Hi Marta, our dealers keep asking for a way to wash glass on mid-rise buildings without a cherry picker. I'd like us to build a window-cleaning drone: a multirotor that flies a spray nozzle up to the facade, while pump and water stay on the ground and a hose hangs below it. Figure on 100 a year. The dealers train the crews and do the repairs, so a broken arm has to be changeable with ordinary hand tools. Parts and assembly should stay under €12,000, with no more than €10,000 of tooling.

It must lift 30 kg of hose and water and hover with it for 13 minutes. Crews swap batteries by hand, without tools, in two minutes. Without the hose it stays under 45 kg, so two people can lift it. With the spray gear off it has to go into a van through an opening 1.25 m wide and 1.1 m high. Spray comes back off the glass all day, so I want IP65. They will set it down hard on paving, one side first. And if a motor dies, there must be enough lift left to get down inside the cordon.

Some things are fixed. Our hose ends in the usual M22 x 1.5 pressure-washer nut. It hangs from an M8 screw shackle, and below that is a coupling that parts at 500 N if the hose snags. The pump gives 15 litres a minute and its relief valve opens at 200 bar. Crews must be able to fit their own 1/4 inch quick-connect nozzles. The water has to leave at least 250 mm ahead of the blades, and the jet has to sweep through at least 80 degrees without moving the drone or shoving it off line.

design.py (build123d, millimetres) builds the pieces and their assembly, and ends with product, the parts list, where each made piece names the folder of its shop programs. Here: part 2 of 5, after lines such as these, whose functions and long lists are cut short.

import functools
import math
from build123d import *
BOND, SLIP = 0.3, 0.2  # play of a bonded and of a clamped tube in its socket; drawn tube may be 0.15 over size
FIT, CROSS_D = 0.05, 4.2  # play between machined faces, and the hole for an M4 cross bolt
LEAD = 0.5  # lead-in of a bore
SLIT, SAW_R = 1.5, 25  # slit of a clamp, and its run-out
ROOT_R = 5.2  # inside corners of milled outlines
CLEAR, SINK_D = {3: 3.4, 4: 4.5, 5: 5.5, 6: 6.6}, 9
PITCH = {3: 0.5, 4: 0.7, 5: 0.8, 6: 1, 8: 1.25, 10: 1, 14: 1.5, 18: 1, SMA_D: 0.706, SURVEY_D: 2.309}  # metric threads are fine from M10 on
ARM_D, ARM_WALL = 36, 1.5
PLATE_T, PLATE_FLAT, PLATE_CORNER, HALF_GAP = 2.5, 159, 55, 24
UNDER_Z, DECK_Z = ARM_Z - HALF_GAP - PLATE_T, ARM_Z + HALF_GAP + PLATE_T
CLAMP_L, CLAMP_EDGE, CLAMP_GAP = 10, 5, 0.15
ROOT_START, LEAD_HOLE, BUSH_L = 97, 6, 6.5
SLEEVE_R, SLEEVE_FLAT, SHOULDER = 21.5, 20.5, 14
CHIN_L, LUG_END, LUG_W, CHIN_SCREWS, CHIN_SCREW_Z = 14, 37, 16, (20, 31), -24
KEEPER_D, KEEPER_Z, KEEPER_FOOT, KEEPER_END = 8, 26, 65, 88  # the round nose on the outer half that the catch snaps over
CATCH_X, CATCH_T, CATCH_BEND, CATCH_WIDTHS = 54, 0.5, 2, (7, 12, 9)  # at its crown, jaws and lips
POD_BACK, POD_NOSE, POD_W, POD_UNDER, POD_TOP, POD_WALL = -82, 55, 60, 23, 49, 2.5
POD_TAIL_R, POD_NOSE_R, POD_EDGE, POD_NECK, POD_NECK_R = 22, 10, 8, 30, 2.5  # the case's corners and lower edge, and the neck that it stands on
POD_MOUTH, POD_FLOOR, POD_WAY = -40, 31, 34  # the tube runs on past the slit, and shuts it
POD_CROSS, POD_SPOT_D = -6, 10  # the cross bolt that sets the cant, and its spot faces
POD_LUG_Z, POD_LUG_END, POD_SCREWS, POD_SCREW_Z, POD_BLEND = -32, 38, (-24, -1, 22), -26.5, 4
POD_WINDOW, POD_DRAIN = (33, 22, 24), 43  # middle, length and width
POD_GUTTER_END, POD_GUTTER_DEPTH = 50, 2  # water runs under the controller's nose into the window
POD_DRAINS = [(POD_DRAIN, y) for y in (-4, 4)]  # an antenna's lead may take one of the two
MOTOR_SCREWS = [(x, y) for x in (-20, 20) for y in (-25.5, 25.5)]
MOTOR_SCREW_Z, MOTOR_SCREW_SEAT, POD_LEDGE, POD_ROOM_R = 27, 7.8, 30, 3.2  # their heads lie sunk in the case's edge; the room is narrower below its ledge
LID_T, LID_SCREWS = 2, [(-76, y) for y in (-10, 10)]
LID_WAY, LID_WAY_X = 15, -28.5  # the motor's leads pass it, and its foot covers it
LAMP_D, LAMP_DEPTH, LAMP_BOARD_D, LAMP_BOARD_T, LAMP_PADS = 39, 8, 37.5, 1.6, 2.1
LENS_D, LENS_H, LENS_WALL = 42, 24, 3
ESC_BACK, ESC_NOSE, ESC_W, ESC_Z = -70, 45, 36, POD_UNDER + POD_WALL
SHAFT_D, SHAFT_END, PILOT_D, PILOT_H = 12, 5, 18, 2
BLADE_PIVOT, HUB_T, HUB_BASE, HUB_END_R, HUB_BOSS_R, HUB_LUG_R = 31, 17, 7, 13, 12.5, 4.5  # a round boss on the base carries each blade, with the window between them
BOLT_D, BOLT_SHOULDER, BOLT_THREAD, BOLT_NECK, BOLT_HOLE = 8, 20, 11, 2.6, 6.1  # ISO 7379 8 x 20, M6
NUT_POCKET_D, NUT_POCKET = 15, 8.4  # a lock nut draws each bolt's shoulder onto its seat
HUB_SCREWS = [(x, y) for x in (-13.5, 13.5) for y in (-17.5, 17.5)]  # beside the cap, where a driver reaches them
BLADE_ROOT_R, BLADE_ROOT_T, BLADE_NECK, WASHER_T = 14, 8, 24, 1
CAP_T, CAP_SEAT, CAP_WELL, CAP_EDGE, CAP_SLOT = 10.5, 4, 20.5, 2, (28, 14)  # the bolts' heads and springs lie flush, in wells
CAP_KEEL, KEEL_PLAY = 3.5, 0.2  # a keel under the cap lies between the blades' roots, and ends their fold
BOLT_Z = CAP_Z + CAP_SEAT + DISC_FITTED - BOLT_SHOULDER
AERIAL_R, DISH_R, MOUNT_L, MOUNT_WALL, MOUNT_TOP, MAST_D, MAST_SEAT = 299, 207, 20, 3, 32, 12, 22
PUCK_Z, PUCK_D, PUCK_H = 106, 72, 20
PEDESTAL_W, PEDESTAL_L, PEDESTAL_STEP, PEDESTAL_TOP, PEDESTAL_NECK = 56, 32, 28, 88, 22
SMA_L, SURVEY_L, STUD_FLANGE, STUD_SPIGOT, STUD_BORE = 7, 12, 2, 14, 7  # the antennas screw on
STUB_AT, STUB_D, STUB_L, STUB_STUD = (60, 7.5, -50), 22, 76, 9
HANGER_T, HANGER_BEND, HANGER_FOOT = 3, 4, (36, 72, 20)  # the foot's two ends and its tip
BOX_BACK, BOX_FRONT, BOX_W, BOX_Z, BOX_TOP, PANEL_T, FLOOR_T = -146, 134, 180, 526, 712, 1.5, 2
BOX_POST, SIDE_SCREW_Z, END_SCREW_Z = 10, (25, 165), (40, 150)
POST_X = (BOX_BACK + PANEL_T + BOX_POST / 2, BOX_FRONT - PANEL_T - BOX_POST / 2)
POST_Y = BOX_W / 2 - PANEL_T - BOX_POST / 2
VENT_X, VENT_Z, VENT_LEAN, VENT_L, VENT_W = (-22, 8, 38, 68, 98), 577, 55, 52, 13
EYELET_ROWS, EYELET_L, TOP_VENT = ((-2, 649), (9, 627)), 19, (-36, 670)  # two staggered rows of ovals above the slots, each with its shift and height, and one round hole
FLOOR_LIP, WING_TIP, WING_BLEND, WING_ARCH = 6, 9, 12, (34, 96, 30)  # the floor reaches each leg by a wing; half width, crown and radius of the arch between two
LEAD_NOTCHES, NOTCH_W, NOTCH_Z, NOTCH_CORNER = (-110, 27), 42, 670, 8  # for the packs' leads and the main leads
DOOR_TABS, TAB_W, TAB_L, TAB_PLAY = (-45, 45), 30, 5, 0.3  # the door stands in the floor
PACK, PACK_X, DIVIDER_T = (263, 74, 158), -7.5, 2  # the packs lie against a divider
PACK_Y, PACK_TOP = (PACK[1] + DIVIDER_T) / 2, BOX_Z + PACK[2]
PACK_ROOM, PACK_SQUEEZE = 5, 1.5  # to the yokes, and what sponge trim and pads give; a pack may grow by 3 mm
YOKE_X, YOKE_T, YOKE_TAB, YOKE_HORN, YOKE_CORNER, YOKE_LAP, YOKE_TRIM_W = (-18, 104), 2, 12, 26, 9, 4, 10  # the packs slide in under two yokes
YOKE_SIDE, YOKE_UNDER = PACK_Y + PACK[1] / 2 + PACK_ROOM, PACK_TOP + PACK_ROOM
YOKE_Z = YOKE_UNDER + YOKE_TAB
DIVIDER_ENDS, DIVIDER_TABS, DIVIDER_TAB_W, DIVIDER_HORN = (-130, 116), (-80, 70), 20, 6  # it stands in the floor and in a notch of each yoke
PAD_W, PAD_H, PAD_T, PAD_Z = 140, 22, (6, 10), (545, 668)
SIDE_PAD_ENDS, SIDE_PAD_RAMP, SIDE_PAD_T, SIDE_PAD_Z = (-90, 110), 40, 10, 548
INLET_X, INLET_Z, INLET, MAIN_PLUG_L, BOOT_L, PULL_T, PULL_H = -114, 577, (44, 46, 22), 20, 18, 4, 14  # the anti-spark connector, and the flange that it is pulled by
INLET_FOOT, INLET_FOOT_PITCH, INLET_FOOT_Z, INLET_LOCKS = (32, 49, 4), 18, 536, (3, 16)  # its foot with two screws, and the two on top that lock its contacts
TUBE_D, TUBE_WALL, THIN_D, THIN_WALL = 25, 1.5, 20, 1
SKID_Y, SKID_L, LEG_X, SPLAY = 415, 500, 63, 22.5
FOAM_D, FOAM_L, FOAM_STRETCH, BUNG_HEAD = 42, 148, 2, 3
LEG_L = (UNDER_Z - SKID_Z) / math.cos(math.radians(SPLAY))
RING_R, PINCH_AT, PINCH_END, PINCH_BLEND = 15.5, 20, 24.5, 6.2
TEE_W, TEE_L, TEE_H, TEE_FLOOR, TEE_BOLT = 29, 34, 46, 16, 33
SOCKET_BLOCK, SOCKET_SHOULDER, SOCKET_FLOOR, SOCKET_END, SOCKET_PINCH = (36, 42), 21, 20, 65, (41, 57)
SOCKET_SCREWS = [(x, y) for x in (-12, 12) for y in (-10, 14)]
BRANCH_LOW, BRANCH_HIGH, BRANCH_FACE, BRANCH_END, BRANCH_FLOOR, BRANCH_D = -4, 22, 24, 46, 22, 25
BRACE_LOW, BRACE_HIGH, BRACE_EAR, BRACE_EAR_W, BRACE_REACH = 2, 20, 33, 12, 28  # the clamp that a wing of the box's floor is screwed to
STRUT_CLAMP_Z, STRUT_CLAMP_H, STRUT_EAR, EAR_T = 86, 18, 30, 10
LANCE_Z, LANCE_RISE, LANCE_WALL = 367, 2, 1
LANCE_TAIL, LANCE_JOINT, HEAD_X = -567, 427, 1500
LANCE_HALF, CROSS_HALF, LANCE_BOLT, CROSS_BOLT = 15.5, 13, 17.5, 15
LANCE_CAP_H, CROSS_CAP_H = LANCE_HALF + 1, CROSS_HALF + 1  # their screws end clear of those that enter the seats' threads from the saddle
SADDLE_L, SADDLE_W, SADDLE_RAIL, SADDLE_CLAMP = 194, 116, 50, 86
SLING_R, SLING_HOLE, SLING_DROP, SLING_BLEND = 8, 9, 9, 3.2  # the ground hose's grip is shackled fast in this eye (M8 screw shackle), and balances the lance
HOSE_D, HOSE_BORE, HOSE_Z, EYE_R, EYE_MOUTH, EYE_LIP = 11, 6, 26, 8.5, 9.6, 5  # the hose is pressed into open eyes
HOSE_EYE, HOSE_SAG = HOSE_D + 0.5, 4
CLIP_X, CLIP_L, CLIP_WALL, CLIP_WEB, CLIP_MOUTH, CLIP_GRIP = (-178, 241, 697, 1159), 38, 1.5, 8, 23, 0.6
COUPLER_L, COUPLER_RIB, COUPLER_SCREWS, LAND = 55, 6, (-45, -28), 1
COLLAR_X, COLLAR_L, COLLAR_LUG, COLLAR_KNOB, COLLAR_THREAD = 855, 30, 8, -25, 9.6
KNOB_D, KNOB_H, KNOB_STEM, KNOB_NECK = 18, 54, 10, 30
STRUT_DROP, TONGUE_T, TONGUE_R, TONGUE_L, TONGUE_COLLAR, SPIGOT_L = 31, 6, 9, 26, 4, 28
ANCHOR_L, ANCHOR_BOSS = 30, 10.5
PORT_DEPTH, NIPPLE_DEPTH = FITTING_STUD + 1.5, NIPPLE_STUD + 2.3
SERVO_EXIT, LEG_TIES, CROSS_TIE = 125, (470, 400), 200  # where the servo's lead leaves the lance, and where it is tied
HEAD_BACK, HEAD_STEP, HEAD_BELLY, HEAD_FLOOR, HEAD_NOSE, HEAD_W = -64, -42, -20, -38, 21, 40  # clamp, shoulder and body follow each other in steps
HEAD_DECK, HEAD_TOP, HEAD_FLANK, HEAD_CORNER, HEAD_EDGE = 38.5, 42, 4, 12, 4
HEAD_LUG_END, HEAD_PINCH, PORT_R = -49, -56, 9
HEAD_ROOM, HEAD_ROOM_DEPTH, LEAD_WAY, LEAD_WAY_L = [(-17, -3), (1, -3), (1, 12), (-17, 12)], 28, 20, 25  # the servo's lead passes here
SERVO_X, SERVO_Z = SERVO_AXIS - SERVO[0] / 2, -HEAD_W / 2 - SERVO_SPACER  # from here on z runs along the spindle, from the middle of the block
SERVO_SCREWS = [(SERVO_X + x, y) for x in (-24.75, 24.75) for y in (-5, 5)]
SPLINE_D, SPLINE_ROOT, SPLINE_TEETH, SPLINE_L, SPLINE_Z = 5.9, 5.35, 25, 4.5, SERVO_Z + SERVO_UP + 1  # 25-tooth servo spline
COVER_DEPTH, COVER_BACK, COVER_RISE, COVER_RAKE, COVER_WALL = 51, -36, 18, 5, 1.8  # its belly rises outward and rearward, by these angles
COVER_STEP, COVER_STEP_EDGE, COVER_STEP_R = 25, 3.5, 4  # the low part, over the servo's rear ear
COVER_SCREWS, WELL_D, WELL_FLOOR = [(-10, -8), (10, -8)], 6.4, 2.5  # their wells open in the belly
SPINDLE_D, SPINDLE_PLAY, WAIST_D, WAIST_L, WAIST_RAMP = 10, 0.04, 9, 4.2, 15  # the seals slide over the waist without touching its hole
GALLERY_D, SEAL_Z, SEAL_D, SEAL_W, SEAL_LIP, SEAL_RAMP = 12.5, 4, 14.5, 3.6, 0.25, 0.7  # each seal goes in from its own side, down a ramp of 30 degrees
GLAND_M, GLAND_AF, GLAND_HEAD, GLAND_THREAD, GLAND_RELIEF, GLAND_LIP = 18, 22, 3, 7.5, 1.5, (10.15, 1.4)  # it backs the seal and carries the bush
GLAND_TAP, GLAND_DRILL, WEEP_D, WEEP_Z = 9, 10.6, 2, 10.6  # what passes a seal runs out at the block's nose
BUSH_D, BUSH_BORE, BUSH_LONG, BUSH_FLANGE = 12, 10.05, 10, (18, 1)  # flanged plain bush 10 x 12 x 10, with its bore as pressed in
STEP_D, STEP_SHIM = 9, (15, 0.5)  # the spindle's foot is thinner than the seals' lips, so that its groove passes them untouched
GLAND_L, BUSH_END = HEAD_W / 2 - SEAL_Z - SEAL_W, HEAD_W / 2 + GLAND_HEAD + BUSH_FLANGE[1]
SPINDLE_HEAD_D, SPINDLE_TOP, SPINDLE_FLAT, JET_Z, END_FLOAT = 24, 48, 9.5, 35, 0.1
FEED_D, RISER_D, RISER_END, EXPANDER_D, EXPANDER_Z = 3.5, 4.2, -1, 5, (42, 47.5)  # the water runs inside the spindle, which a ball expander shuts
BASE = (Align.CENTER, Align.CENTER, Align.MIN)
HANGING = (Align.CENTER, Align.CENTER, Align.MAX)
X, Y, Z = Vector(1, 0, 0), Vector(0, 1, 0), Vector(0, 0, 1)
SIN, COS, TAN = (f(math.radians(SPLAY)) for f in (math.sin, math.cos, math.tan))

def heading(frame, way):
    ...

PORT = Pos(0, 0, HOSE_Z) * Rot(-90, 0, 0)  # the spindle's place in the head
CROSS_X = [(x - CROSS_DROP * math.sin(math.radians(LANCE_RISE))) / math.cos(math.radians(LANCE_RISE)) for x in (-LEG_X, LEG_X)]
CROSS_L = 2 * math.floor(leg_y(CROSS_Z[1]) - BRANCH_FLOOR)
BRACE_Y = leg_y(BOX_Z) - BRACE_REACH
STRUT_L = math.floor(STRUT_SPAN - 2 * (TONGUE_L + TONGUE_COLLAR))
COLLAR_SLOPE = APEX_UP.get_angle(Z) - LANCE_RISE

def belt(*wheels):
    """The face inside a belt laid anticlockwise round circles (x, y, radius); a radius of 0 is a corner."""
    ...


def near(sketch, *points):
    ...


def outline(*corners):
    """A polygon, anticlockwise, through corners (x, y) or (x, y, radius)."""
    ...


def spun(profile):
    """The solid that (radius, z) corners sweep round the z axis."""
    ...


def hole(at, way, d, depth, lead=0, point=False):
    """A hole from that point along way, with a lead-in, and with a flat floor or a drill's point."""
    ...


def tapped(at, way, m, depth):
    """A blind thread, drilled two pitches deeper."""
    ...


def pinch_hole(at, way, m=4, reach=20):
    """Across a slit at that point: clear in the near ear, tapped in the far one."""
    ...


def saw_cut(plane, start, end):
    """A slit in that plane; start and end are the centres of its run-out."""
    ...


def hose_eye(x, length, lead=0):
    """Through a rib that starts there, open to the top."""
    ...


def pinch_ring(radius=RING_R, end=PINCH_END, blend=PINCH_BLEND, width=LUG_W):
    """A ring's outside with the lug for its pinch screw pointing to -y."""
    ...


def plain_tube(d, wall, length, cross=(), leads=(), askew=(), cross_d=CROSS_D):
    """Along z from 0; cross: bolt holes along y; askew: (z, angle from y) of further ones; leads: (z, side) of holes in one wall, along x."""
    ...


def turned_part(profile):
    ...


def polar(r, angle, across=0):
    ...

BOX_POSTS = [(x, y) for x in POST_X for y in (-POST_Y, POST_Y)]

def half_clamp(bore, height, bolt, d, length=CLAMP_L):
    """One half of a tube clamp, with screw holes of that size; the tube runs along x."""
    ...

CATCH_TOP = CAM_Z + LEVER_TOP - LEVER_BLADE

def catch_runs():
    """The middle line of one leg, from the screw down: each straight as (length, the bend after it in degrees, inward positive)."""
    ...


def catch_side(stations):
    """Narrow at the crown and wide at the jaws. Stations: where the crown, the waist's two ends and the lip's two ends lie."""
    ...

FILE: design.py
def make_safety_catch():
    """A spring clip under the lever's tip, which snaps over the keeper."""
    heights = []
    with BuildPart() as catch:
        with BuildSketch(Plane.YZ):
            with BuildLine():
                end, way = Vector(0, CATCH_TOP - CATCH_T / 2), X
                for length, bend in catch_runs():
                    heights += [end.Y, end.Y + way.Y * length]
                    end = Line(end, end + way * length) @ 1
                    if bend:
                        arc = JernArc(end, way, CATCH_BEND + CATCH_T / 2, -bend)
                        end, way = arc @ 1, arc % 1
            trace(line_width=CATCH_T)
            mirror(about=Plane.YZ)
        extrude(amount=max(CATCH_WIDTHS), both=True)
        extrude(Plane.XZ * catch_side([CATCH_TOP + 1, *heights[2:5], heights[5] - CATCH_T / 2]), 2 * KEEPER_D, both=True, mode=Mode.INTERSECT)
        hole((0, 0, CATCH_TOP), -Z, CLEAR[3], CATCH_T + 1)
    return catch.part


# ---- pod and motor
POD_SLIT = ((POD_MOUTH - SAW_R, -15 - SAW_R), (POD_FLOOR - 15, -15 - SAW_R))


def pod_section():
    """The round clamp with its lug, and the neck up to the case."""
    root = math.sqrt(SLEEVE_R**2 - POD_NECK**2 / 4)
    with BuildSketch() as section:
        add(pinch_ring(SLEEVE_R, -POD_LUG_Z, POD_BLEND))
        Rectangle(POD_NECK, POD_UNDER, align=(Align.CENTER, Align.MIN))
        with Locations((0, POD_UNDER)):
            Rectangle(POD_NECK + 3 * POD_NECK_R, 1, align=(Align.CENTER, Align.MIN))
        fillet(near(section, *[(side * POD_NECK / 2, z) for side in (-1, 1) for z in (root, POD_UNDER)]), POD_NECK_R)
    return section.sketch


def pod_plan(nose=POD_NOSE):
    side = POD_W / 2
    return outline((POD_BACK, -side, POD_TAIL_R), (nose, -side, POD_NOSE_R), (nose, side, POD_NOSE_R), (POD_BACK, side, POD_TAIL_R))


def pod_case():
    """Its lower edge is round along both sides and the tail."""
    with BuildPart() as case:
        extrude(Pos(0, 0, POD_UNDER) * pod_plan(POD_NOSE + 2 * POD_NOSE_R), POD_TOP - POD_UNDER)
        fillet(case.edges().group_by(Axis.Z)[0], POD_EDGE)
        extrude(pod_plan(), POD_TOP + 1, mode=Mode.INTERSECT)
    return case.part


def make_motor_pod():
    with BuildPart() as pod:
        extrude(Plane.YZ.offset(POD_MOUTH) * pod_section(), POD_NOSE - POD_MOUTH)
        with BuildSketch(Plane.XZ):  # the lug's ends are swept back
            add(outline((POD_MOUTH, POD_UNDER), (POD_MOUTH, -SLEEVE_R - 1), (POD_MOUTH + 8, POD_LUG_Z), (POD_LUG_END, POD_LUG_Z),
                        (POD_LUG_END + 2, -SLEEVE_R, ROOT_R), (POD_NOSE, -SLEEVE_R), (POD_NOSE, POD_UNDER)))
        extrude(amount=POD_W, both=True, mode=Mode.INTERSECT)
        add(pod_case())
        back, nose, side, post = ESC_BACK - 1, POD_NOSE - POD_WALL, POD_W / 2 - POD_WALL, MOTOR_SCREWS[1][1] - 5
        with BuildSketch(Plane.XY.offset(ESC_Z)):  # the controller's room
            with Locations(((back + nose) / 2, 0)):
                RectangleRounded(nose - back, 2 * post, POD_ROOM_R)
        extrude(amount=POD_TOP - ESC_Z, mode=Mode.SUBTRACT)
        with BuildSketch(Plane.XY.offset(POD_LEDGE)):  # wider above, with a post for each screw
            half = [(back, post, POD_ROOM_R), (back + 8, side, POD_ROOM_R)]
            for x in (MOTOR_SCREWS[0][0], MOTOR_SCREWS[2][0]):
                half += [(x + dx, y, POD_ROOM_R) for dx, y in ((-9, side), (-5, post), (5, post), (9, side))]
            half.append((nose, side, POD_NOSE_R - POD_WALL))
            add(outline(*[(x, -y, r) for x, y, r in half], *half[::-1]))
        extrude(amount=POD_TOP - POD_LEDGE, mode=Mode.SUBTRACT)
        with BuildSketch(Plane.XY.offset(10)):  # the leads rise through it
            with Locations((POD_WINDOW[0], 0)):
                RectangleRounded(*POD_WINDOW[1:], ROOT_R)
        extrude(amount=POD_TOP, mode=Mode.SUBTRACT)
        with BuildSketch(Plane.XY.offset(ESC_Z)):  # the gutter that drains the controller's room
            with Locations((POD_GUTTER_END, 0)):
                RectangleRounded(*POD_WINDOW[1:], ROOT_R, align=(Align.MAX, Align.CENTER))
        extrude(amount=-POD_GUTTER_DEPTH, mode=Mode.SUBTRACT)
        hole((POD_MOUTH, 0, 0), X, ARM_D + SLIP, POD_FLOOR - POD_MOUTH, LEAD)
        hole((POD_NOSE, 0, 0), -X, LAMP_D, LAMP_DEPTH, LEAD)
        hole((POD_NOSE, 0, 0), -X, POD_WAY, POD_NOSE - POD_FLOOR)
        for x, y in POD_DRAINS:
            hole((x, y, 0), -Z, LEAD_HOLE, -POD_LUG_Z)
        hole((POD_CROSS, -SLEEVE_R, 0), Y, CROSS_D, 2 * SLEEVE_R)
        for way in (-Y, Y):
            hole(X * POD_CROSS + way * SLEEVE_FLAT, way, POD_SPOT_D, 2)
        saw_cut(Plane.XZ, *POD_SLIT)
        for x in POD_SCREWS:
            pinch_hole((x, 0, POD_SCREW_Z), Y, reach=LUG_W / 2)
        for x, y in MOTOR_SCREWS:
            hole((x, y, POD_TOP), -Z, CLEAR[4], POD_TOP - POD_UNDER)
            hole((x, y, MOTOR_SCREW_Z), -Z, MOTOR_SCREW_SEAT, POD_EDGE)
        for x, y in LID_SCREWS:
            tapped((x, y, POD_TOP), -Z, 3, 8)
    return pod.part


def make_pod_lid():
    with BuildPart() as lid:
        with BuildSketch():
            add(pod_plan())
            for places, d in ((MOTOR_SCREWS, CLEAR[4]), (LID_SCREWS, CLEAR[3]), ([(LID_WAY_X, 0)], LID_WAY)):
                with Locations(*places):
                    Circle(d / 2, mode=Mode.SUBTRACT)
        extrude(amount=LID_T)
    return lid.part


LENS_SPIGOT = LAMP_DEPTH - LAMP_BOARD_T


def lens_section(solid=False):
    """Half of the dome with its spigot; solid: with the room inside it."""
    r, inner, dome, rise = LAMP_D / 2 - 0.05, LAMP_D / 2 - 1.8, LENS_D / 2, LENS_H - LENS_D / 2
    lean, crown = LENS_SPIGOT * math.tan(math.radians(1)), inner - 0.2
    with BuildSketch() as section:
        with BuildLine():
            Polyline((dome - 0.1, rise), (dome, 0), (r, 0), (r - lean, -LENS_SPIGOT), (inner + lean, -LENS_SPIGOT))
            RadiusArc((dome - 0.1, rise), (0, rise + dome - 0.1), 0.1 - dome)
            if solid:
                Polyline((inner + lean, -LENS_SPIGOT), (0, -LENS_SPIGOT), (0, rise + dome - 0.1))
            else:
                top = LENS_H - LENS_WALL
                Line((inner + lean, -LENS_SPIGOT), (crown, top - crown))
                RadiusArc((crown, top - crown), (0, top), -crown)
                Line((0, top), (0, rise + dome - 0.1))
        make_face()
        fillet(near(section, (r, 0)), LEAD)
    return section.sketch


def make_lamp_lens():
    with BuildPart() as lens:
        revolve(Plane.XZ * lens_section(), Axis.Z)
    return lens.part


def make_lamp_board():
    with BuildPart() as board:
        Cylinder(LAMP_BOARD_D / 2, LAMP_BOARD_T, align=BASE)
    return board.part


def make_propeller_hub():
    rear_right, rear_left, front_right, front_left = [(*at, HUB_LUG_R) for at in HUB_SCREWS]
    with BuildPart() as hub:
        with BuildSketch():
            add(belt((BLADE_PIVOT, 0, HUB_END_R), front_left, rear_left, (-BLADE_PIVOT, 0, HUB_END_R), rear_right, front_right))
        extrude(amount=HUB_BASE)
        with BuildSketch(Plane.XY.offset(HUB_BASE)):
            with GridLocations(2 * BLADE_PIVOT, 0, 2, 1):
                Circle(HUB_BOSS_R)
        extrude(amount=HUB_T - HUB_BASE)
        hole((0, 0, 0), Z, PILOT_D, HUB_BASE, LEAD)
        with Locations(*[(x, y, HUB_BASE) for x, y in HUB_SCREWS]):
            Hole(CLEAR[4] / 2)
        for x in (-BLADE_PIVOT, BLADE_PIVOT):  # the bolts' shoulders carry the blades' pull
            hole((x, 0, HUB_T), -Z, BOLT_D, HUB_T - BOLT_Z, 0.3)
            hole((x, 0, 0), Z, BOLT_HOLE, HUB_T)
            hole((x, 0, 0), Z, NUT_POCKET_D, NUT_POCKET)
    return hub.part


def cap_plan():
    return belt((BLADE_PIVOT, 0, HUB_END_R), (-BLADE_PIVOT, 0, HUB_END_R))


def make_hub_cap():
    with BuildPart() as cap:
        extrude(cap_plan(), CAP_T)
        fillet(cap.edges().group_by(Axis.Z)[-1], CAP_EDGE)
        Box(2 * (BLADE_PIVOT - BLADE_ROOT_R - KEEL_PLAY), 2 * HUB_END_R, CAP_KEEL, align=HANGING)
        with BuildSketch():
            SlotOverall(*CAP_SLOT)
        extrude(amount=CAP_T, both=True, mode=Mode.SUBTRACT)
        with Locations((-BLADE_PIVOT, 0, CAP_T), (BLADE_PIVOT, 0, CAP_T)):
            CounterBoreHole(BOLT_D / 2, CAP_WELL / 2, CAP_T - CAP_SEAT)
    return cap.part


# ---- antenna mounts; the tube runs along x
MOUNT_R = ARM_D / 2 + MOUNT_WALL
MOUNT_PINCH, MOUNT_LUG_W = MOUNT_R + 4.5, 11


def mount_ring():
    with BuildSketch() as ring:
        add(pinch_ring(MOUNT_R, MOUNT_PINCH + 4.5, 1, MOUNT_LUG_W))
    return ring.sketch


def make_antenna_mount():
    with BuildPart() as mount:
        extrude(Plane.YZ * Rot(0, 0, 90) * mount_ring(), MOUNT_L / 2, both=True)
        Cylinder(MOUNT_L / 2 - 0.2, MOUNT_TOP, align=BASE)
        hole((-MOUNT_L / 2, 0, 0), X, ARM_D + SLIP, MOUNT_L, LEAD)
        hole((0, 0, MOUNT_TOP), -Z, MAST_D + 0.2, MOUNT_TOP - MAST_SEAT, LEAD)
        hole((0, 0, 0), Z, LEAD_HOLE, MOUNT_TOP)
        with Locations((0, MOUNT_R, 0)):
            Box(MOUNT_L, MOUNT_R + 2, SLIT, mode=Mode.SUBTRACT)
        hole((0, MOUNT_PINCH, -MOUNT_LUG_W), Z, CLEAR[3], 2 * MOUNT_LUG_W)
    return mount.part


def make_dish_pedestal():
    with BuildPart() as pedestal:
        for z, length, width in ((PEDESTAL_STEP, PEDESTAL_L, PEDESTAL_W - 6), (PEDESTAL_TOP, PEDESTAL_NECK, PEDESTAL_NECK)):
            with BuildSketch(Plane.XY.offset(z)):
                RectangleRounded(length, width, 4)
        loft()
        with BuildSketch(Plane.YZ):
            add(mount_ring())
            add(outline((-MOUNT_R, 0), (MOUNT_R, 0), (PEDESTAL_W / 2, PEDESTAL_STEP - 4, 2), (PEDESTAL_W / 2, PEDESTAL_STEP, 1), (-PEDESTAL_W / 2, PEDESTAL_STEP, 1), (-PEDESTAL_W / 2, PEDESTAL_STEP - 4, 2)))
        extrude(amount=PEDESTAL_L / 2 + 1, both=True)
        for z, length, width in ((10, PEDESTAL_L - 8, 26), (PEDESTAL_STEP, PEDESTAL_L - 8, PEDESTAL_W - 16), (PEDESTAL_TOP - 14, PEDESTAL_NECK - 5, PEDESTAL_NECK - 1)):
            with BuildSketch(Plane.XY.offset(z)):  # hollow, for the lead
                RectangleRounded(length, width, 2)
        loft(ruled=True, mode=Mode.SUBTRACT)
        hole((-PEDESTAL_L / 2 - 1, 0, 0), X, ARM_D + SLIP, PEDESTAL_L + 2, LEAD)
        hole((0, 0, PEDESTAL_TOP), -Z, MAST_D + 0.2, STUD_SPIGOT + 1, LEAD)
        with Locations((0, 0, -MOUNT_R)):
            Box(2 * PEDESTAL_L, SLIT, MOUNT_R + 2, mode=Mode.SUBTRACT)
        hole((0, -MOUNT_LUG_W, -MOUNT_PINCH), Y, CLEAR[3], 2 * MOUNT_LUG_W)
    return pedestal.part


def make_compass_mast():
    return plain_tube(MAST_D, 1, PUCK_Z + 8 - MAST_SEAT)


HANGER_KNEE = STUB_AT[2] + HANGER_T + HANGER_BEND  # where the leaf ends and the bend begins
HANGER_FLAT = HANGER_BEND - LUG_W / 2  # where the bend ends and the foot begins


def hanger_leaf():
    """Lies on the pod's lug, under its last two pinch screws."""
    back, top, (heel, toe, _) = POD_SCREWS[1] - 7, POD_SCREW_Z + 3.8, HANGER_FOOT
    with BuildSketch() as leaf:
        add(outline((back, top, 3), (back, POD_LUG_Z, 3), (heel, HANGER_KNEE + 3, 2), (heel, HANGER_KNEE), (toe, HANGER_KNEE), (toe, POD_LUG_Z - 2, 4), (POD_DRAIN, top, 4)))
        with Locations(*[(x, POD_SCREW_Z) for x in POD_SCREWS[1:]]):
            Circle(CLEAR[4] / 2, mode=Mode.SUBTRACT)
    return leaf.sketch


def hanger_foot():
    heel, toe, tip = HANGER_FOOT
    with BuildSketch() as foot:
        add(outline((heel, HANGER_FLAT), (toe, HANGER_FLAT), (toe, tip, 8), (heel, tip, 8)))
        with Locations(STUB_AT[:2]):
            Circle(5.25, mode=Mode.SUBTRACT)
    return foot.sketch


def make_antenna_hanger():
    heel, toe, _ = HANGER_FOOT
    with BuildPart() as hanger:
        extrude(Plane.XZ.offset(LUG_W / 2) * hanger_leaf(), HANGER_T)
        with BuildSketch(Plane.YZ.offset(heel)):
            with Locations((HANGER_FLAT, HANGER_KNEE)):
                Circle(HANGER_BEND + HANGER_T)
                Circle(HANGER_BEND, mode=Mode.SUBTRACT)
                Rectangle(4 * HANGER_BEND, 4 * HANGER_BEND, align=(Align.MAX, Align.MAX), mode=Mode.INTERSECT)
        extrude(amount=toe - heel)
        extrude(Pos(0, 0, STUB_AT[2]) * hanger_foot(), HANGER_T)
    return hanger.part


# ---- battery box; panels lie flat, with y as the height above the floor
BOX_L, BOX_X = BOX_FRONT - BOX_BACK, (BOX_FRONT + BOX_BACK) / 2
BRACE_SCREWS = [(x, y) for y in (-BRACE_Y, BRACE_Y) for x in (-LEG_X, LEG_X)]
INLET_SCREWS = [(INLET_X - 10, INLET_Z + z) for z in (-15, 15)]
INLET_FOOT_SCREWS = [(INLET_X + side * INLET_FOOT_PITCH / 2, INLET_FOOT_Z) for side in (-1, 1)]


def make_box_post():
    length = UNDER_Z - BOX_Z
    with BuildPart() as post:
        Box(BOX_POST, BOX_POST, length, align=BASE)
        tapped((0, 0, 0), Z, 4, 10)
        tapped((0, 0, length), -Z, 4, 10)
        hole((0, 0, length), -Z, 4, 1, LEAD)  # room for the countersunk head
        for heights, way in ((SIDE_SCREW_Z, Y), (END_SCREW_Z, X)):
            for z in heights:
                hole(Z * z - way * BOX_POST, way, 4, 2 * BOX_POST)
    return post.part


def lead_notch(grow=0):
    """Hangs from the panel's top edge."""
    r, depth, corner = NOTCH_W / 2 + grow, BOX_TOP - NOTCH_Z + grow, NOTCH_CORNER + grow
    return outline((-r, 0), (-r, -depth, corner), (r, -depth, corner), (r, 0))


def make_box_side():
    with BuildPart() as side:
        with BuildSketch():
            with Locations((BOX_X, (BOX_Z + BOX_TOP) / 2)):
                RectangleRounded(BOX_L, BOX_TOP - BOX_Z, 2)
            with Locations(*[(x, BOX_TOP) for x in LEAD_NOTCHES]):
                add(lead_notch(), mode=Mode.SUBTRACT)
            with Locations(*[(x, YOKE_Z) for x in YOKE_X]):
                Rectangle(YOKE_T + TAB_PLAY, YOKE_TAB + TAB_PLAY, mode=Mode.SUBTRACT)
            with Locations(*[(x, VENT_Z) for x in VENT_X]):
                SlotOverall(VENT_L, VENT_W, rotation=VENT_LEAN, mode=Mode.SUBTRACT)
            with Locations(*[(x + shift, z) for shift, z in EYELET_ROWS for x in VENT_X]):
                SlotOverall(EYELET_L, VENT_W, rotation=90, mode=Mode.SUBTRACT)
            with Locations(TOP_VENT):
                Circle(VENT_W / 2, mode=Mode.SUBTRACT)
            with Locations(*[(x, BOX_Z + z) for x in POST_X for z in SIDE_SCREW_Z], *INLET_SCREWS, *INLET_FOOT_SCREWS):
                Circle(CLEAR[4] / 2, mode=Mode.SUBTRACT)
        extrude(amount=PANEL_T)
    return side.part


def end_panel():
    with BuildSketch() as panel:
        with Locations((0, (BOX_Z + BOX_TOP) / 2)):
            RectangleRounded(BOX_W - 2 * PANEL_T - 0.4, BOX_TOP - BOX_Z, 2)
        with Locations((0, sum(PAD_Z) / 2)):
            RectangleRounded(124, 76, 10, mode=Mode.SUBTRACT)
        with Locations((0, 695)):
            SlotOverall(124, 14, mode=Mode.SUBTRACT)
    return panel.sketch


def make_box_end():
    with BuildPart() as end:
        with BuildSketch():
            add(end_panel())
            with Locations(*[(y, BOX_Z + z) for y in (-POST_Y, POST_Y) for z in END_SCREW_Z]):
                Circle(CLEAR[4] / 2, mode=Mode.SUBTRACT)
        extrude(amount=PANEL_T)
    return end.part


DOOR_SCREWS = [(y, BOX_Z + END_SCREW_Z[1]) for y in (-POST_Y, POST_Y)]


def make_box_door():
    with BuildPart() as door:
        with BuildSketch():
            add(end_panel())
            with Locations(*[(y, BOX_Z) for y in DOOR_TABS]):
                RectangleRounded(TAB_W, 2 * TAB_L, 3)
            with Locations(*DOOR_SCREWS):
                Circle(2, mode=Mode.SUBTRACT)
        extrude(amount=PANEL_T)
    return door.part


def make_pack_yoke():  # its tabs lie in the box's sides
    wall, horn = BOX_W / 2 - PANEL_T, YOKE_UNDER - YOKE_HORN
    half = [(YOKE_SIDE, YOKE_UNDER, YOKE_CORNER), (YOKE_SIDE, horn, 2), (wall, horn, 2), (wall, YOKE_Z + YOKE_TAB, 3)]
    with BuildPart() as yoke:
        with BuildSketch():
            add(outline(*half, *[(-y, z, r) for y, z, r in half[::-1]]))
            with Locations((0, YOKE_UNDER)):
                Rectangle(DIVIDER_T + TAB_PLAY, 2 * (DIVIDER_HORN + TAB_PLAY), mode=Mode.SUBTRACT)
            with Locations((0, YOKE_Z)):
                RectangleRounded(BOX_W, YOKE_TAB, LEAD)
                with GridLocations(84, 0, 2, 1):
                    SlotOverall(64, YOKE_TAB, mode=Mode.SUBTRACT)
        extrude(amount=YOKE_T)
    return yoke.part


def make_pack_divider():
    (back, front), top = DIVIDER_ENDS, PACK_TOP - 4
    with BuildPart() as divider:
        with BuildSketch():
            add(outline((back, BOX_Z, 2), (front, BOX_Z, 2), (front, top, 4), (back, top, 20)))
            with Locations(*[(x, BOX_Z) for x in DIVIDER_TABS]):
                RectangleRounded(DIVIDER_TAB_W, 2 * FLOOR_T, LEAD)
            with Locations(*[(x, YOKE_UNDER + DIVIDER_HORN) for x in YOKE_X]):
                RectangleRounded(YOKE_TAB, YOKE_HORN, 2, align=(Align.CENTER, Align.MAX))
            with Locations(((back + front) / 2, (BOX_Z + top) / 2)):
                with GridLocations(78, 0, 3, 1):
                    RectangleRounded(64, 118, 16, mode=Mode.SUBTRACT)
        extrude(amount=DIVIDER_T)
    return divider.part

def make_box_floor():
    side, tip, (arch, crown, arch_r) = BOX_W / 2, BRACE_Y + WING_TIP, WING_ARCH
    wing = [(LEG_X + WING_TIP, side, WING_BLEND), (LEG_X + WING_TIP, tip, WING_TIP - 1), (LEG_X - WING_TIP + 1, tip, WING_TIP - 1), (arch, crown, arch_r)]
    half = [(BOX_FRONT + FLOOR_LIP, side, 4), *wing, *[(-x, y, r) for x, y, r in wing[::-1]], (BOX_BACK - FLOOR_LIP, side, 4)]
    with BuildPart() as floor:
        with BuildSketch():
            add(outline(*half, *[(x, -y, r) for x, y, r in half[::-1]]))
            with Locations((BOX_X, 0)):
                with GridLocations(62, 2 * PACK_Y, 4, 2):
                    RectangleRounded(40, 44, 10, mode=Mode.SUBTRACT)
            with Locations(*[(BOX_BACK - 0.1, y) for y in DOOR_TABS]):  # wide enough for the door to lean out
                Rectangle(PANEL_T + 1, TAB_W + 2 * TAB_PLAY, align=(Align.MIN, Align.CENTER), mode=Mode.SUBTRACT)
            with Locations(*[(x, 0) for x in DIVIDER_TABS]):
                Rectangle(DIVIDER_TAB_W + TAB_PLAY, DIVIDER_T + TAB_PLAY, mode=Mode.SUBTRACT)
            with Locations(*BOX_POSTS, *BRACE_SCREWS):
                Circle(CLEAR[4] / 2, mode=Mode.SUBTRACT)
        extrude(amount=FLOOR_T)
    return floor.part


def pack_pad(thickness):
    with BuildPart() as pad:
        with BuildSketch():
            RectangleRounded(PAD_W, PAD_H, 3)
        extrude(amount=thickness)
    return pad.part


def make_door_pad():
    return pack_pad(PAD_T[0])


def make_front_pad():
    return pack_pad(PAD_T[1])


def make_side_pad():  # y counts from the box's wall; its ramp leads the pack in
    (back, front), width = SIDE_PAD_ENDS, BOX_W / 2 - PANEL_T - PACK_Y - PACK[1] / 2 + PACK_SQUEEZE
    with BuildPart() as pad:
        with BuildSketch():
            add(outline((back, 0), (front, 0), (front, width, 3), (back + SIDE_PAD_RAMP, width, 20), (back, width / 3, 2)))
        extrude(amount=SIDE_PAD_T)
    return pad.part


# ---- landing gear; z runs up the leg and y inward
LEG_TUBE_L = math.floor(LEG_L - SOCKET_FLOOR - TEE_FLOOR)
LEVEL = Vector(0, COS, SIN)  # inward and level, as a leg sees it
PLUMB = Vector(0, SIN, -COS)
SOCKET_SLIT = ((10 + SAW_R, -SOCKET_END - SAW_R), (10 + SAW_R, -SOCKET_PINCH[0] + 1))


def make_leg():
    return plain_tube(TUBE_D, TUBE_WALL, LEG_TUBE_L, cross=[TEE_BOLT - TEE_FLOOR])


def make_skid():
    return plain_tube(TUBE_D, TUBE_WALL, SKID_L, cross=[SKID_L / 2 - LEG_X, SKID_L / 2 + LEG_X])


def make_skid_sleeve():
    return plain_tube(FOAM_D, (FOAM_D - TUBE_D + FOAM_STRETCH) / 2, FOAM_L)


def make_cross_tube():
    return plain_tube(THIN_D, TUBE_WALL, CROSS_L)


def make_skid_tee():
    with BuildPart() as tee:
        with BuildSketch(Plane.YZ):
            Circle(TEE_W / 2)
            Rectangle(TEE_W, TEE_W / 2, align=(Align.CENTER, Align.MIN))
        extrude(amount=TEE_L / 2, both=True)
        with BuildSketch(Plane.XY.offset(TEE_W / 2)):
            Circle(RING_R + 0.3)
            Rectangle(TEE_L, TEE_W, mode=Mode.INTERSECT)
        extrude(amount=TEE_H - TEE_W / 2)
        for end in (-1, 1):
            hole(X * end * TEE_L / 2, -X * end, TUBE_D + BOND, TEE_L / 2, LEAD)
        hole((0, 0, TEE_H), -Z, TUBE_D + BOND, TEE_H - TEE_FLOOR, LEAD)
        for z in (0, TEE_BOLT):
            hole((0, -TEE_W, z), Y, CROSS_D, 2 * TEE_W)
    return tee.part


def make_leg_socket():
    with BuildPart() as socket:
        with BuildSketch(Plane.XY.offset(-SOCKET_SHOULDER)):
            RectangleRounded(*SOCKET_BLOCK, 6)
        extrude(amount=2 * SOCKET_SHOULDER)
        split(bisect_by=Plane((0, 0, 0), z_dir=PLUMB))
        with BuildSketch(Plane.XY.offset(-SOCKET_END)):
            add(pinch_ring(), rotation=180)
        extrude(amount=SOCKET_END - SOCKET_SHOULDER - 6)
        with BuildSketch(Plane.XY.offset(-SOCKET_SHOULDER)):
            add(pinch_ring(), rotation=180)
        extrude(amount=-6)
        hole((0, 0, -SOCKET_END), Z, TUBE_D + SLIP, SOCKET_END - SOCKET_FLOOR, LEAD)
        saw_cut(Plane.YZ, *SOCKET_SLIT)
        for z in SOCKET_PINCH:
            pinch_hole((0, PINCH_AT, -z), X, reach=LUG_W / 2)
        for x, y in SOCKET_SCREWS:
            tapped(X * x + LEVEL * y, PLUMB, 4, 9.5)
    return socket.part


BRANCH_PINCH = (BRANCH_LOW + BRANCH_HIGH) / 2


def make_cross_tee():
    with BuildPart() as tee:
        with BuildSketch(Plane.XY.offset(BRANCH_LOW)):
            add(pinch_ring())
            Rectangle(2 * RING_R, 2 * BRANCH_FACE, align=(Align.CENTER, Align.MIN))
        extrude(amount=BRANCH_HIGH - BRANCH_LOW)
        face = Plane(LEVEL * BRANCH_FACE, z_dir=LEVEL)
        split(bisect_by=face, keep=Keep.BOTTOM)
        with BuildSketch(face):
            Circle(BRANCH_D / 2)
        extrude(amount=BRANCH_END - BRANCH_FACE)
        hole((0, 0, BRANCH_LOW), Z, TUBE_D + SLIP, BRANCH_HIGH - BRANCH_LOW, LEAD)
        hole(LEVEL * BRANCH_END, -LEVEL, THIN_D + BOND, BRANCH_END - BRANCH_FLOOR, LEAD)
        with Locations((0, -PINCH_AT, 0)):
            Box(SLIT, PINCH_AT, 4 * BRANCH_HIGH, mode=Mode.SUBTRACT)
        pinch_hole((0, -PINCH_AT, BRANCH_PINCH), X, reach=LUG_W / 2)
    return tee.part


BRACE_PINCH = (BRACE_LOW + BRACE_HIGH) / 2


def make_brace_clamp():
    with BuildPart() as clamp:
        with BuildSketch(Plane.XY.offset(BRACE_LOW)) as plan:
            add(pinch_ring())
            Rectangle(BRACE_EAR_W, BRACE_EAR, align=(Align.CENTER, Align.MIN))
            root = math.sqrt(RING_R**2 - BRACE_EAR_W**2 / 4)
            for y, radius in ((root, PINCH_BLEND), (BRACE_EAR, 3)):
                fillet([v for v in plan.sketch_local.vertices() if abs(v.Y - y) < 0.01], radius)
        extrude(amount=BRACE_HIGH - BRACE_LOW)
        split(bisect_by=Plane((0, 0, 0), z_dir=-PLUMB))  # the ear's underside is level
        hole((0, 0, BRACE_HIGH), -Z, TUBE_D + SLIP, BRACE_HIGH, LEAD)
        hole(LEVEL * BRACE_REACH, -PLUMB, 4, BRACE_HIGH)
        with Locations((0, -PINCH_AT, 0)):
            Box(SLIT, PINCH_AT, 4 * BRACE_HIGH, mode=Mode.SUBTRACT)
        pinch_hole((0, -PINCH_AT, BRACE_PINCH), X, reach=LUG_W / 2)
    return clamp.part


def make_strut_clamp():
    with BuildPart() as clamp:
        with BuildSketch() as plan:
            add(pinch_ring(), rotation=-90)
            Rectangle(STRUT_EAR + TONGUE_R, EAR_T, align=(Align.MIN, Align.MIN))
            fillet(near(plan, (math.sqrt(RING_R**2 - EAR_T**2), EAR_T)), PINCH_BLEND)
            fillet(near(plan, (RING_R, 0)), 4.2)
            fillet(near(plan, (STRUT_EAR + TONGUE_R, 0), (STRUT_EAR + TONGUE_R, EAR_T)), 1.5)
        extrude(amount=STRUT_CLAMP_H / 2, both=True)
        hole((0, 0, STRUT_CLAMP_H / 2), -Z, TUBE_D + SLIP, STRUT_CLAMP_H, LEAD)
        with Locations((-PINCH_AT, 0, 0)):
            Box(PINCH_AT, SLIT, STRUT_CLAMP_H, mode=Mode.SUBTRACT)
        pinch_hole((-PINCH_AT, 0, 0), Y, reach=LUG_W / 2)
        hole((STRUT_EAR, 0, 0), Y, 6, EAR_T)
    return clamp.part


# ---- lance and struts
REAR_LANCE_L, FRONT_LANCE_L = LANCE_JOINT - LANCE_TAIL - LAND, HEAD_X + HEAD_FLOOR - LANCE_JOINT - LAND
SADDLE_BOLTS = [(x + dx, y) for x in CROSS_X for y in (-SADDLE_RAIL, SADDLE_RAIL) for dx in (-CROSS_BOLT, CROSS_BOLT)]
LANCE_BOLTS = [(x, y) for x in (-SADDLE_CLAMP, SADDLE_CLAMP) for y in (-LANCE_BOLT, LANCE_BOLT)]
COUPLER_SLIT = ((-COUPLER_L - SAW_R, -10 - SAW_R), (COUPLER_SCREWS[1], -10 - SAW_R))
HEAD_SLIT = ((HEAD_BACK - SAW_R, -11 - SAW_R), (HEAD_BACK + 7, -11 - SAW_R))


def make_rear_lance():
    return plain_tube(TUBE_D, LANCE_WALL, REAR_LANCE_L, leads=[(SERVO_EXIT - LANCE_TAIL, 1)])


def make_front_lance():
    return plain_tube(TUBE_D, LANCE_WALL, FRONT_LANCE_L)


def make_strut():
    return plain_tube(THIN_D, THIN_WALL, STRUT_L)


def make_lance_seat():
    return half_clamp(TUBE_D, LANCE_HALF, LANCE_BOLT, 4)


def make_lance_cap():
    return half_clamp(TUBE_D, LANCE_CAP_H, LANCE_BOLT, CLEAR[4])


def make_cross_seat():
    return half_clamp(THIN_D, CROSS_HALF, CROSS_BOLT, 4)


def make_cross_cap():
    return half_clamp(THIN_D, CROSS_CAP_H, CROSS_BOLT, CLEAR[4])


def make_sling_eye():  # under the middle of the rear cross tube
    with BuildPart() as eye:
        add(half_clamp(THIN_D, CROSS_HALF, CROSS_BOLT, CLEAR[4]))
        with BuildSketch(Plane.YZ) as lug:
            with Locations((0, CROSS_HALF)):
                Rectangle(2 * (SLING_R + SLING_BLEND + LEAD), 2, align=(Align.CENTER, Align.MAX))
                Rectangle(2 * SLING_R, SLING_DROP, align=(Align.CENTER, Align.MIN))
            with Locations((0, CROSS_HALF + SLING_DROP)):
                Circle(SLING_R)
            fillet(near(lug, (-SLING_R, CROSS_HALF), (SLING_R, CROSS_HALF)), SLING_BLEND)
        extrude(amount=CLAMP_L / 2, both=True)
        for end in (-1, 1):
            hole((end * CLAMP_L / 2, 0, CROSS_HALF + SLING_DROP), -X * end, SLING_HOLE, CLAMP_L / 2, 2 * LEAD)
    return eye.part


def make_saddle_plate():
    with BuildPart() as saddle:
        with BuildSketch():
            RectangleRounded(SADDLE_L, SADDLE_W, 8)
            with GridLocations(0, 54, 1, 2):
                RectangleRounded(130, 32, 10, mode=Mode.SUBTRACT)
            with Locations(*SADDLE_BOLTS, *LANCE_BOLTS):
                Circle(CLEAR[4] / 2, mode=Mode.SUBTRACT)
        extrude(amount=PLATE_T)
    return saddle.part


def make_strut_eye():
    """Along z from its bolt; the tongue lies on the +x side of the axis, so that two of them lap."""
    r, spigot, shoulder = THIN_D / 2, THIN_D / 2 - THIN_WALL - BOND / 2, TONGUE_L + TONGUE_COLLAR
    with BuildPart() as eye:
        with BuildSketch(Plane.XZ):
            Polygon((0, -TONGUE_R), (r - 3, -TONGUE_R), (r, 3 - TONGUE_R), (r, shoulder), (spigot, shoulder), (spigot, shoulder + SPIGOT_L - LEAD), (spigot - LEAD, shoulder + SPIGOT_L), (0, shoulder + SPIGOT_L), align=None)
        revolve(axis=Axis.Z)
        with Locations((-r / 2, 0, TONGUE_L), (TONGUE_T + r / 2, 0, TONGUE_L)):
            Box(r, 2 * r, 2 * TONGUE_L, align=HANGING, mode=Mode.SUBTRACT)
        hole((0, 0, 0), X, 6.2, TONGUE_T)
        hole((0, 0, shoulder + SPIGOT_L), -Z, 14, SPIGOT_L - 3, point=True)
    return eye.part


def make_lance_coupler():
    with BuildPart() as coupler:
        extrude(Plane.YZ * pinch_ring(), -COUPLER_L)
        with BuildSketch(Plane.YZ):
            Circle(RING_R - 0.5)
        extrude(amount=COUPLER_L)
        with BuildSketch(Plane.YZ):  # a rib with an eye for the hose
            add(belt((0, 0, RING_R + 0.5), (0, HOSE_Z, EYE_R)))
        extrude(amount=2 * COUPLER_RIB)
        hole((-COUPLER_L, 0, 0), X, TUBE_D + SLIP, COUPLER_L - LAND, LEAD)
        hole((COUPLER_L, 0, 0), -X, TUBE_D + BOND, COUPLER_L - LAND, LEAD)
        hole((-LAND, 0, 0), X, 22, 2 * LAND)
        hose_eye(0, 2 * COUPLER_RIB)
        saw_cut(Plane.XZ, *COUPLER_SLIT)
        for x in COUPLER_SCREWS:
            pinch_hole((x, 0, -PINCH_AT), Y, reach=LUG_W / 2)
    return coupler.part


COLLAR_FACE = Pos(0, 0, -STRUT_DROP) * Rot(0, -COLLAR_SLOPE, 0) * Pos(0, 0, TONGUE_T)


def make_strut_collar():
    with BuildPart() as collar:
        with BuildSketch(Plane.YZ) as section:
            add(belt((-10, -STRUT_DROP - 2, 0), (10, -STRUT_DROP - 2, 0), (0, 0, RING_R + 0.5), (0, HOSE_Z, EYE_R), (0, 0, RING_R + 0.5)))
            with Locations(((COLLAR_KNOB - 6) / 2, 0)):
                RectangleRounded(6 - COLLAR_KNOB, 2 * COLLAR_LUG, 1)
            fillet(near(section, (-RING_R, COLLAR_LUG), (-RING_R, -COLLAR_LUG)), ROOT_R)
        extrude(amount=COLLAR_L / 2, both=True)
        split(bisect_by=Plane(COLLAR_FACE))
        hole((COLLAR_L / 2, 0, 0), -X, TUBE_D + SLIP, COLLAR_L, LEAD)
        hose_eye(-COLLAR_L / 2, COLLAR_L, LEAD)
        with Locations((0, COLLAR_KNOB, 0)):
            Box(COLLAR_L, -1.4 * COLLAR_KNOB, SLIT, mode=Mode.SUBTRACT)
        pinch_hole((0, COLLAR_KNOB, 0), -Z, 5, COLLAR_LUG)
        tapped(COLLAR_FACE.position, heading(COLLAR_FACE, Z), 6, COLLAR_THREAD)
    return collar.part


KNOB_PROFILE = [(1.9, -2 * COLLAR_LUG), (2.5, 0.6 - 2 * COLLAR_LUG), (2.5, -2), (1.9, -2), (1.9, 0), (KNOB_STEM / 2, 0), (KNOB_STEM / 2, KNOB_NECK - 4),
                (KNOB_D / 2, KNOB_NECK), (KNOB_D / 2, KNOB_H - 1), (KNOB_D / 2 - 1, KNOB_H)]


def make_collar_knob():
    return turned_part([(0, -2 * COLLAR_LUG), *KNOB_PROFILE, (0, KNOB_H)])


def make_hose_clip():
    bore = TUBE_D - CLIP_GRIP
    with BuildPart() as clip:
        with BuildSketch(Plane.YZ):
            for width, mode in ((CLIP_WEB, Mode.ADD), (CLIP_WEB - 2 * CLIP_WALL, Mode.SUBTRACT)):
                Rectangle(width, HOSE_Z, align=(Align.CENTER, Align.MIN), mode=mode)
            Circle(bore / 2 + CLIP_WALL)
            with Locations((0, HOSE_Z)):
                Circle(HOSE_EYE / 2 + CLIP_WALL)
            Circle(bore / 2, mode=Mode.SUBTRACT)
            jaw = -math.sqrt(bore**2 - CLIP_MOUTH**2) / 2
            Polygon((-CLIP_MOUTH / 2, jaw), (-CLIP_MOUTH, jaw - TUBE_D / 2), (0, -TUBE_D), (CLIP_MOUTH, jaw - TUBE_D / 2), (CLIP_MOUTH / 2, jaw), align=None, mode=Mode.SUBTRACT)
        extrude(amount=CLIP_L / 2, both=True)
        hose_eye(-CLIP_L / 2, CLIP_L)
        with BuildSketch(Plane.XZ):
            with Locations((0, (TUBE_D / 2 + HOSE_Z - HOSE_EYE / 2) / 2)):
                RectangleRounded(14, 3, 1.2)
        extrude(amount=5, both=True, mode=Mode.SUBTRACT)
    return clip.part


def make_inlet_block():
    with BuildPart() as block:
        with BuildSketch(Plane.YZ) as section:
            add(belt((0, 0, RING_R), (0, HOSE_Z, ANCHOR_BOSS)))
            RectangleRounded(PINCH_END, LUG_W, 0.8, align=(Align.MIN, Align.CENTER))  # it is pinched where the hose's length puts it
            fillet(near(section, (RING_R - 2, -LUG_W / 2), (RING_R - 2, LUG_W / 2)), PINCH_BLEND)
        extrude(amount=ANCHOR_L)
        hole((ANCHOR_L, 0, 0), -X, TUBE_D + SLIP, ANCHOR_L, LEAD)
        with Locations((ANCHOR_L / 2, PINCH_AT, 0)):
            Box(ANCHOR_L, PINCH_AT, SLIT, mode=Mode.SUBTRACT)
        pinch_hole((ANCHOR_L / 2, PINCH_AT, 0), Z, reach=LUG_W / 2)
        tapped((0, 0, HOSE_Z), X, 14, NIPPLE_DEPTH)
        tapped((ANCHOR_L, 0, HOSE_Z), -X, 10, PORT_DEPTH)
        hole((0, 0, HOSE_Z), X, HOSE_BORE, ANCHOR_L)
    return block.part


# ---- spray head
HEAD_SIDE = Plane.XZ.offset(HEAD_W / 2)  # the servo's side
HEAD_TAPS = [(x, -HEAD_W / 2, z) for x, z in [*[(x, HOSE_Z + y) for x, y in SERVO_SCREWS], *COVER_SCREWS]]
RAMP_L = SEAL_RAMP / math.tan(math.radians(30))


def head_outline(back=HEAD_STEP):
    """From the side."""
    return outline((back, -RING_R), (HEAD_NOSE, -RING_R, HEAD_CORNER), (HEAD_NOSE, HEAD_TOP, HEAD_CORNER),
                   (HEAD_BELLY + 9, HEAD_TOP, HEAD_CORNER), (HEAD_BELLY + 2, HEAD_DECK, PINCH_BLEND), (back, HEAD_DECK))


def make_head_block():
    side, floor, drill = HEAD_W / 2, HEAD_W / 2 - GLAND_DRILL, (GLAND_M - PITCH[GLAND_M]) / 2
    with BuildPart() as head:
        extrude(Plane.XZ * head_outline(), side, both=True)
        fillet([edge for edge in head.edges().group_by(Axis.Y)[-1] if edge.center().X > HEAD_STEP + 1], HEAD_EDGE)
        with BuildSketch(Plane.YZ.offset(HEAD_STEP)):  # the shoulder is as round as the clamp, but for the flange that carries the servo
            Rectangle(2 * HEAD_W, 3 * HEAD_TOP)
            add(belt((0, 0, RING_R), (0, HOSE_Z, PORT_R), (-HEAD_CORNER, HEAD_DECK + 1, 0), (-side, HEAD_DECK + 1, 0), (-side, HEAD_FLANK, 0)), mode=Mode.SUBTRACT)
            add(pinch_ring(), mode=Mode.SUBTRACT)
        extrude(amount=HEAD_BELLY - HEAD_STEP, mode=Mode.SUBTRACT)
        with BuildSketch(Plane.YZ.offset(HEAD_BACK)):
            add(pinch_ring())
            add(belt((0, 0, RING_R), (0, HOSE_Z, PORT_R)))
        extrude(amount=HEAD_STEP - HEAD_BACK)
        with Locations((HEAD_LUG_END, 0, -RING_R)):
            Box(HEAD_STEP - HEAD_LUG_END, HEAD_W, PINCH_END, align=(Align.MIN, Align.CENTER, Align.MAX), mode=Mode.SUBTRACT)
        hole((HEAD_BACK, 0, 0), X, TUBE_D + SLIP, HEAD_FLOOR - HEAD_BACK, LEAD)
        hole((HEAD_FLOOR, 0, 0), X, LEAD_WAY, LEAD_WAY_L)
        saw_cut(Plane.XZ, *HEAD_SLIT)
        pinch_hole((HEAD_PINCH, 0, -PINCH_AT), Y, reach=LUG_W / 2)
        extrude(HEAD_SIDE * outline(*[(*corner, 4.2) for corner in HEAD_ROOM]), -HEAD_ROOM_DEPTH, mode=Mode.SUBTRACT)
        for end in (-1, 1):
            add(PORT * Rot(90 - 90 * end, 0, 0) * spun([
                (0, 0), (GALLERY_D / 2, 0), (GALLERY_D / 2, SEAL_Z), (SEAL_D / 2, SEAL_Z), (SEAL_D / 2, floor - RAMP_L), (SEAL_D / 2 + SEAL_RAMP, floor), (drill, floor),
                (drill, side - GLAND_TAP), (GLAND_M / 2, side - GLAND_TAP), (GLAND_M / 2, side), (0, side)]), mode=Mode.SUBTRACT)
            hole((0, end * WEEP_Z, HOSE_Z), X, WEEP_D, HEAD_NOSE)
        tapped((HEAD_BACK, 0, HOSE_Z), X, 10, PORT_DEPTH)
        hole((HEAD_BACK, 0, HOSE_Z), X, HOSE_BORE, -HEAD_BACK)
        for at in HEAD_TAPS:
            tapped(at, Y, 3, 8)
    return head.part


def cover_body(wall=0):
    """The cover's outside, a round-edged body with a low step behind it, or the room inside that wall."""
    with BuildPart() as body:
        with BuildSketch(HEAD_SIDE):
            with Locations(((COVER_BACK + HEAD_NOSE) / 2, HEAD_TOP - wall)):
                Rectangle(HEAD_NOSE - COVER_BACK - 2 * wall, 2 * HEAD_TOP, align=(Align.CENTER, Align.MAX))
        extrude(amount=COVER_DEPTH - wall)
        split(bisect_by=Plane((0, -HEAD_W / 2, -RING_R), z_dir=Z.rotate(Axis.X, -COVER_RISE).rotate(Axis.Y, COVER_RAKE)).offset(wall))
        fillet(body.edges() - body.edges().group_by(Axis.Y)[-1], HEAD_CORNER - wall)
    with BuildPart() as step:
        with BuildSketch(HEAD_SIDE):
            with Locations(((HEAD_STEP + SERVO_X) / 2, (HEAD_FLANK + HEAD_DECK) / 2)):
                RectangleRounded(SERVO_X - HEAD_STEP - 2 * wall, HEAD_DECK - HEAD_FLANK - 2 * wall, COVER_STEP_R - wall)
        extrude(amount=COVER_STEP - wall)
        fillet(step.edges().group_by(Axis.Y)[0], COVER_STEP_EDGE - wall)
        add(body.part)
    return step.part


def cover_wells(width):  # for its screws, open to below
    with BuildSketch() as wells:
        with Locations(*[(x, z - RING_R / 2) for x, z in COVER_SCREWS]):
            SlotCenterToCenter(RING_R, width, rotation=90)
    return wells.sketch


def make_servo_cover():
    with BuildPart() as cover:
        extrude(HEAD_SIDE * cover_wells(WELL_D + 2 * COVER_WALL), COVER_DEPTH)
        with BuildSketch(HEAD_SIDE):  # shuts it where it stands free of the block
            with Locations((HEAD_BELLY + COVER_WALL, HEAD_FLANK + COVER_WALL)):
                Rectangle(HEAD_W, HEAD_W, align=(Align.MAX, Align.MAX))
            with Locations((SERVO_X, HEAD_DECK - COVER_WALL)):
                Rectangle(HEAD_W, HEAD_W, align=(Align.MAX, Align.MIN))
        extrude(amount=COVER_WALL)
        add(cover_body(COVER_WALL / 2), mode=Mode.INTERSECT)
        add(cover_body() - cover_body(COVER_WALL))
        for x, z in COVER_SCREWS:
            hole((x, -HEAD_W / 2, z), -Y, CLEAR[3], WELL_FLOOR)
        extrude(HEAD_SIDE.offset(WELL_FLOOR) * cover_wells(WELL_D), COVER_DEPTH, mode=Mode.SUBTRACT)
        hole((0, -HEAD_W / 2 - 4, 0), -Z, 3, 2 * RING_R)  # drain
    return cover.part


GLAND_NOSE, GLAND_NECK = (SEAL_D - FIT) / 2, GLAND_M / 2 - 0.8
GLAND_PROFILE = [(GLAND_NOSE - 0.2, -GLAND_L), (GLAND_NOSE, 0.2 - GLAND_L), (GLAND_NOSE, -GLAND_THREAD), (GLAND_M / 2 - 0.6, -GLAND_THREAD), (GLAND_M / 2, 0.6 - GLAND_THREAD), (GLAND_M / 2, -GLAND_RELIEF)]


def make_seal_gland():  # z counts from the block's side
    with BuildPart() as gland:
        with BuildSketch():
            RegularPolygon(GLAND_AF / 2, 6, major_radius=False)
        extrude(amount=GLAND_HEAD)
        add(spun([(0, -GLAND_L), *GLAND_PROFILE, (GLAND_NECK, -GLAND_RELIEF), (GLAND_NECK, 0), (0, 0)]))
        hole((0, 0, -GLAND_L), Z, *GLAND_LIP)
        hole((0, 0, GLAND_HEAD), -Z, BUSH_D, GLAND_HEAD + GLAND_L - GLAND_LIP[1], LEAD)
        hole((0, -SEAL_D, WEEP_Z - HEAD_W / 2), Y, WEEP_D, 2 * SEAL_D)
    return gland.part


SPINDLE_R, SPINDLE_FOOT, SPINDLE_NECK = (SPINDLE_D - SPINDLE_PLAY) / 2, SPLINE_Z + 1, BUSH_END + END_FLOAT
STEP_R, RAMP_RUN = (STEP_D - SPINDLE_PLAY) / 2, 1 / math.tan(math.radians(WAIST_RAMP))
TRACK_START = (SPINDLE_R - STEP_R) * RAMP_RUN - BUSH_END  # from here to the head it is hardened and ground
SPINDLE_PROFILE = [(STEP_R - 0.3, SPINDLE_FOOT), (STEP_R, SPINDLE_FOOT + LEAD), (STEP_R, -BUSH_END), (SPINDLE_R, TRACK_START), (SPINDLE_R, SPINDLE_NECK), (SPINDLE_HEAD_D / 2, SPINDLE_NECK),
                   (SPINDLE_HEAD_D / 2, SPINDLE_TOP - 1), (SPINDLE_HEAD_D / 2 - 1, SPINDLE_TOP)]
WAIST_END = WAIST_L / 2 + (SPINDLE_D - WAIST_D) / 2 * RAMP_RUN
WAIST = [(SPINDLE_D / 2, -WAIST_END), (WAIST_D / 2, -WAIST_L / 2), (WAIST_D / 2, WAIST_L / 2), (SPINDLE_D / 2, WAIST_END)]
CIRCLIP_D, CIRCLIP_W, CIRCLIP_Z = 8.6, 1.1, -BUSH_END - END_FLOAT - STEP_SHIM[1] - 1  # DIN 471 9 x 1
SPINDLE_GROOVES = [(CIRCLIP_D, CIRCLIP_Z), (SPINDLE_D - LEAD, SPINDLE_NECK - CIRCLIP_W)]  # the second is the grinding wheel's run-out
SOCKET_DEPTH = SPLINE_Z + SPLINE_L + 0.3 - SPINDLE_FOOT


def spline(play=0):
    return [polar(((SPLINE_D, SPLINE_ROOT + play)[k % 2] + play) / 2, 180 * k / SPLINE_TEETH) for k in range(2 * SPLINE_TEETH)]


def make_spindle():
    """Water comes in between two seals of one size, so that it gives no end load."""
    with BuildPart() as spindle:
        with BuildSketch(Plane.XZ):
            Polygon((0, SPINDLE_FOOT), *SPINDLE_PROFILE, (0, SPINDLE_TOP), align=None)
            Polygon(*WAIST[::-1], align=None, mode=Mode.SUBTRACT)
            with Locations(*[(d / 2, z) for d, z in SPINDLE_GROOVES]):
                Rectangle(SPINDLE_D, CIRCLIP_W, align=(Align.MIN, Align.MIN), mode=Mode.SUBTRACT)
        revolve(axis=Axis.Z)
        with Locations((SPINDLE_FLAT, 0, SPINDLE_NECK)):
            Box(5, SPINDLE_HEAD_D, SPINDLE_TOP, align=(Align.MIN, Align.CENTER, Align.MIN), mode=Mode.SUBTRACT)
        for d, end in ((RISER_D, RISER_END), (EXPANDER_D, EXPANDER_Z[0])):
            hole((0, 0, SPINDLE_TOP), -Z, d, SPINDLE_TOP - end, point=True)
        hole((0, 0, SPINDLE_FOOT), Z, SPLINE_ROOT + FIT, SOCKET_DEPTH + 1, point=True)
        with BuildSketch(Plane.XY.offset(SPINDLE_FOOT)):
            Polygon(*spline(FIT), align=None)
        extrude(amount=SOCKET_DEPTH, mode=Mode.SUBTRACT)
        hole((-SPINDLE_D, 0, 0), X, FEED_D, SPINDLE_D)
        tapped((SPINDLE_FLAT, 0, JET_Z), -X, 10, PORT_DEPTH)
    return spindle.part
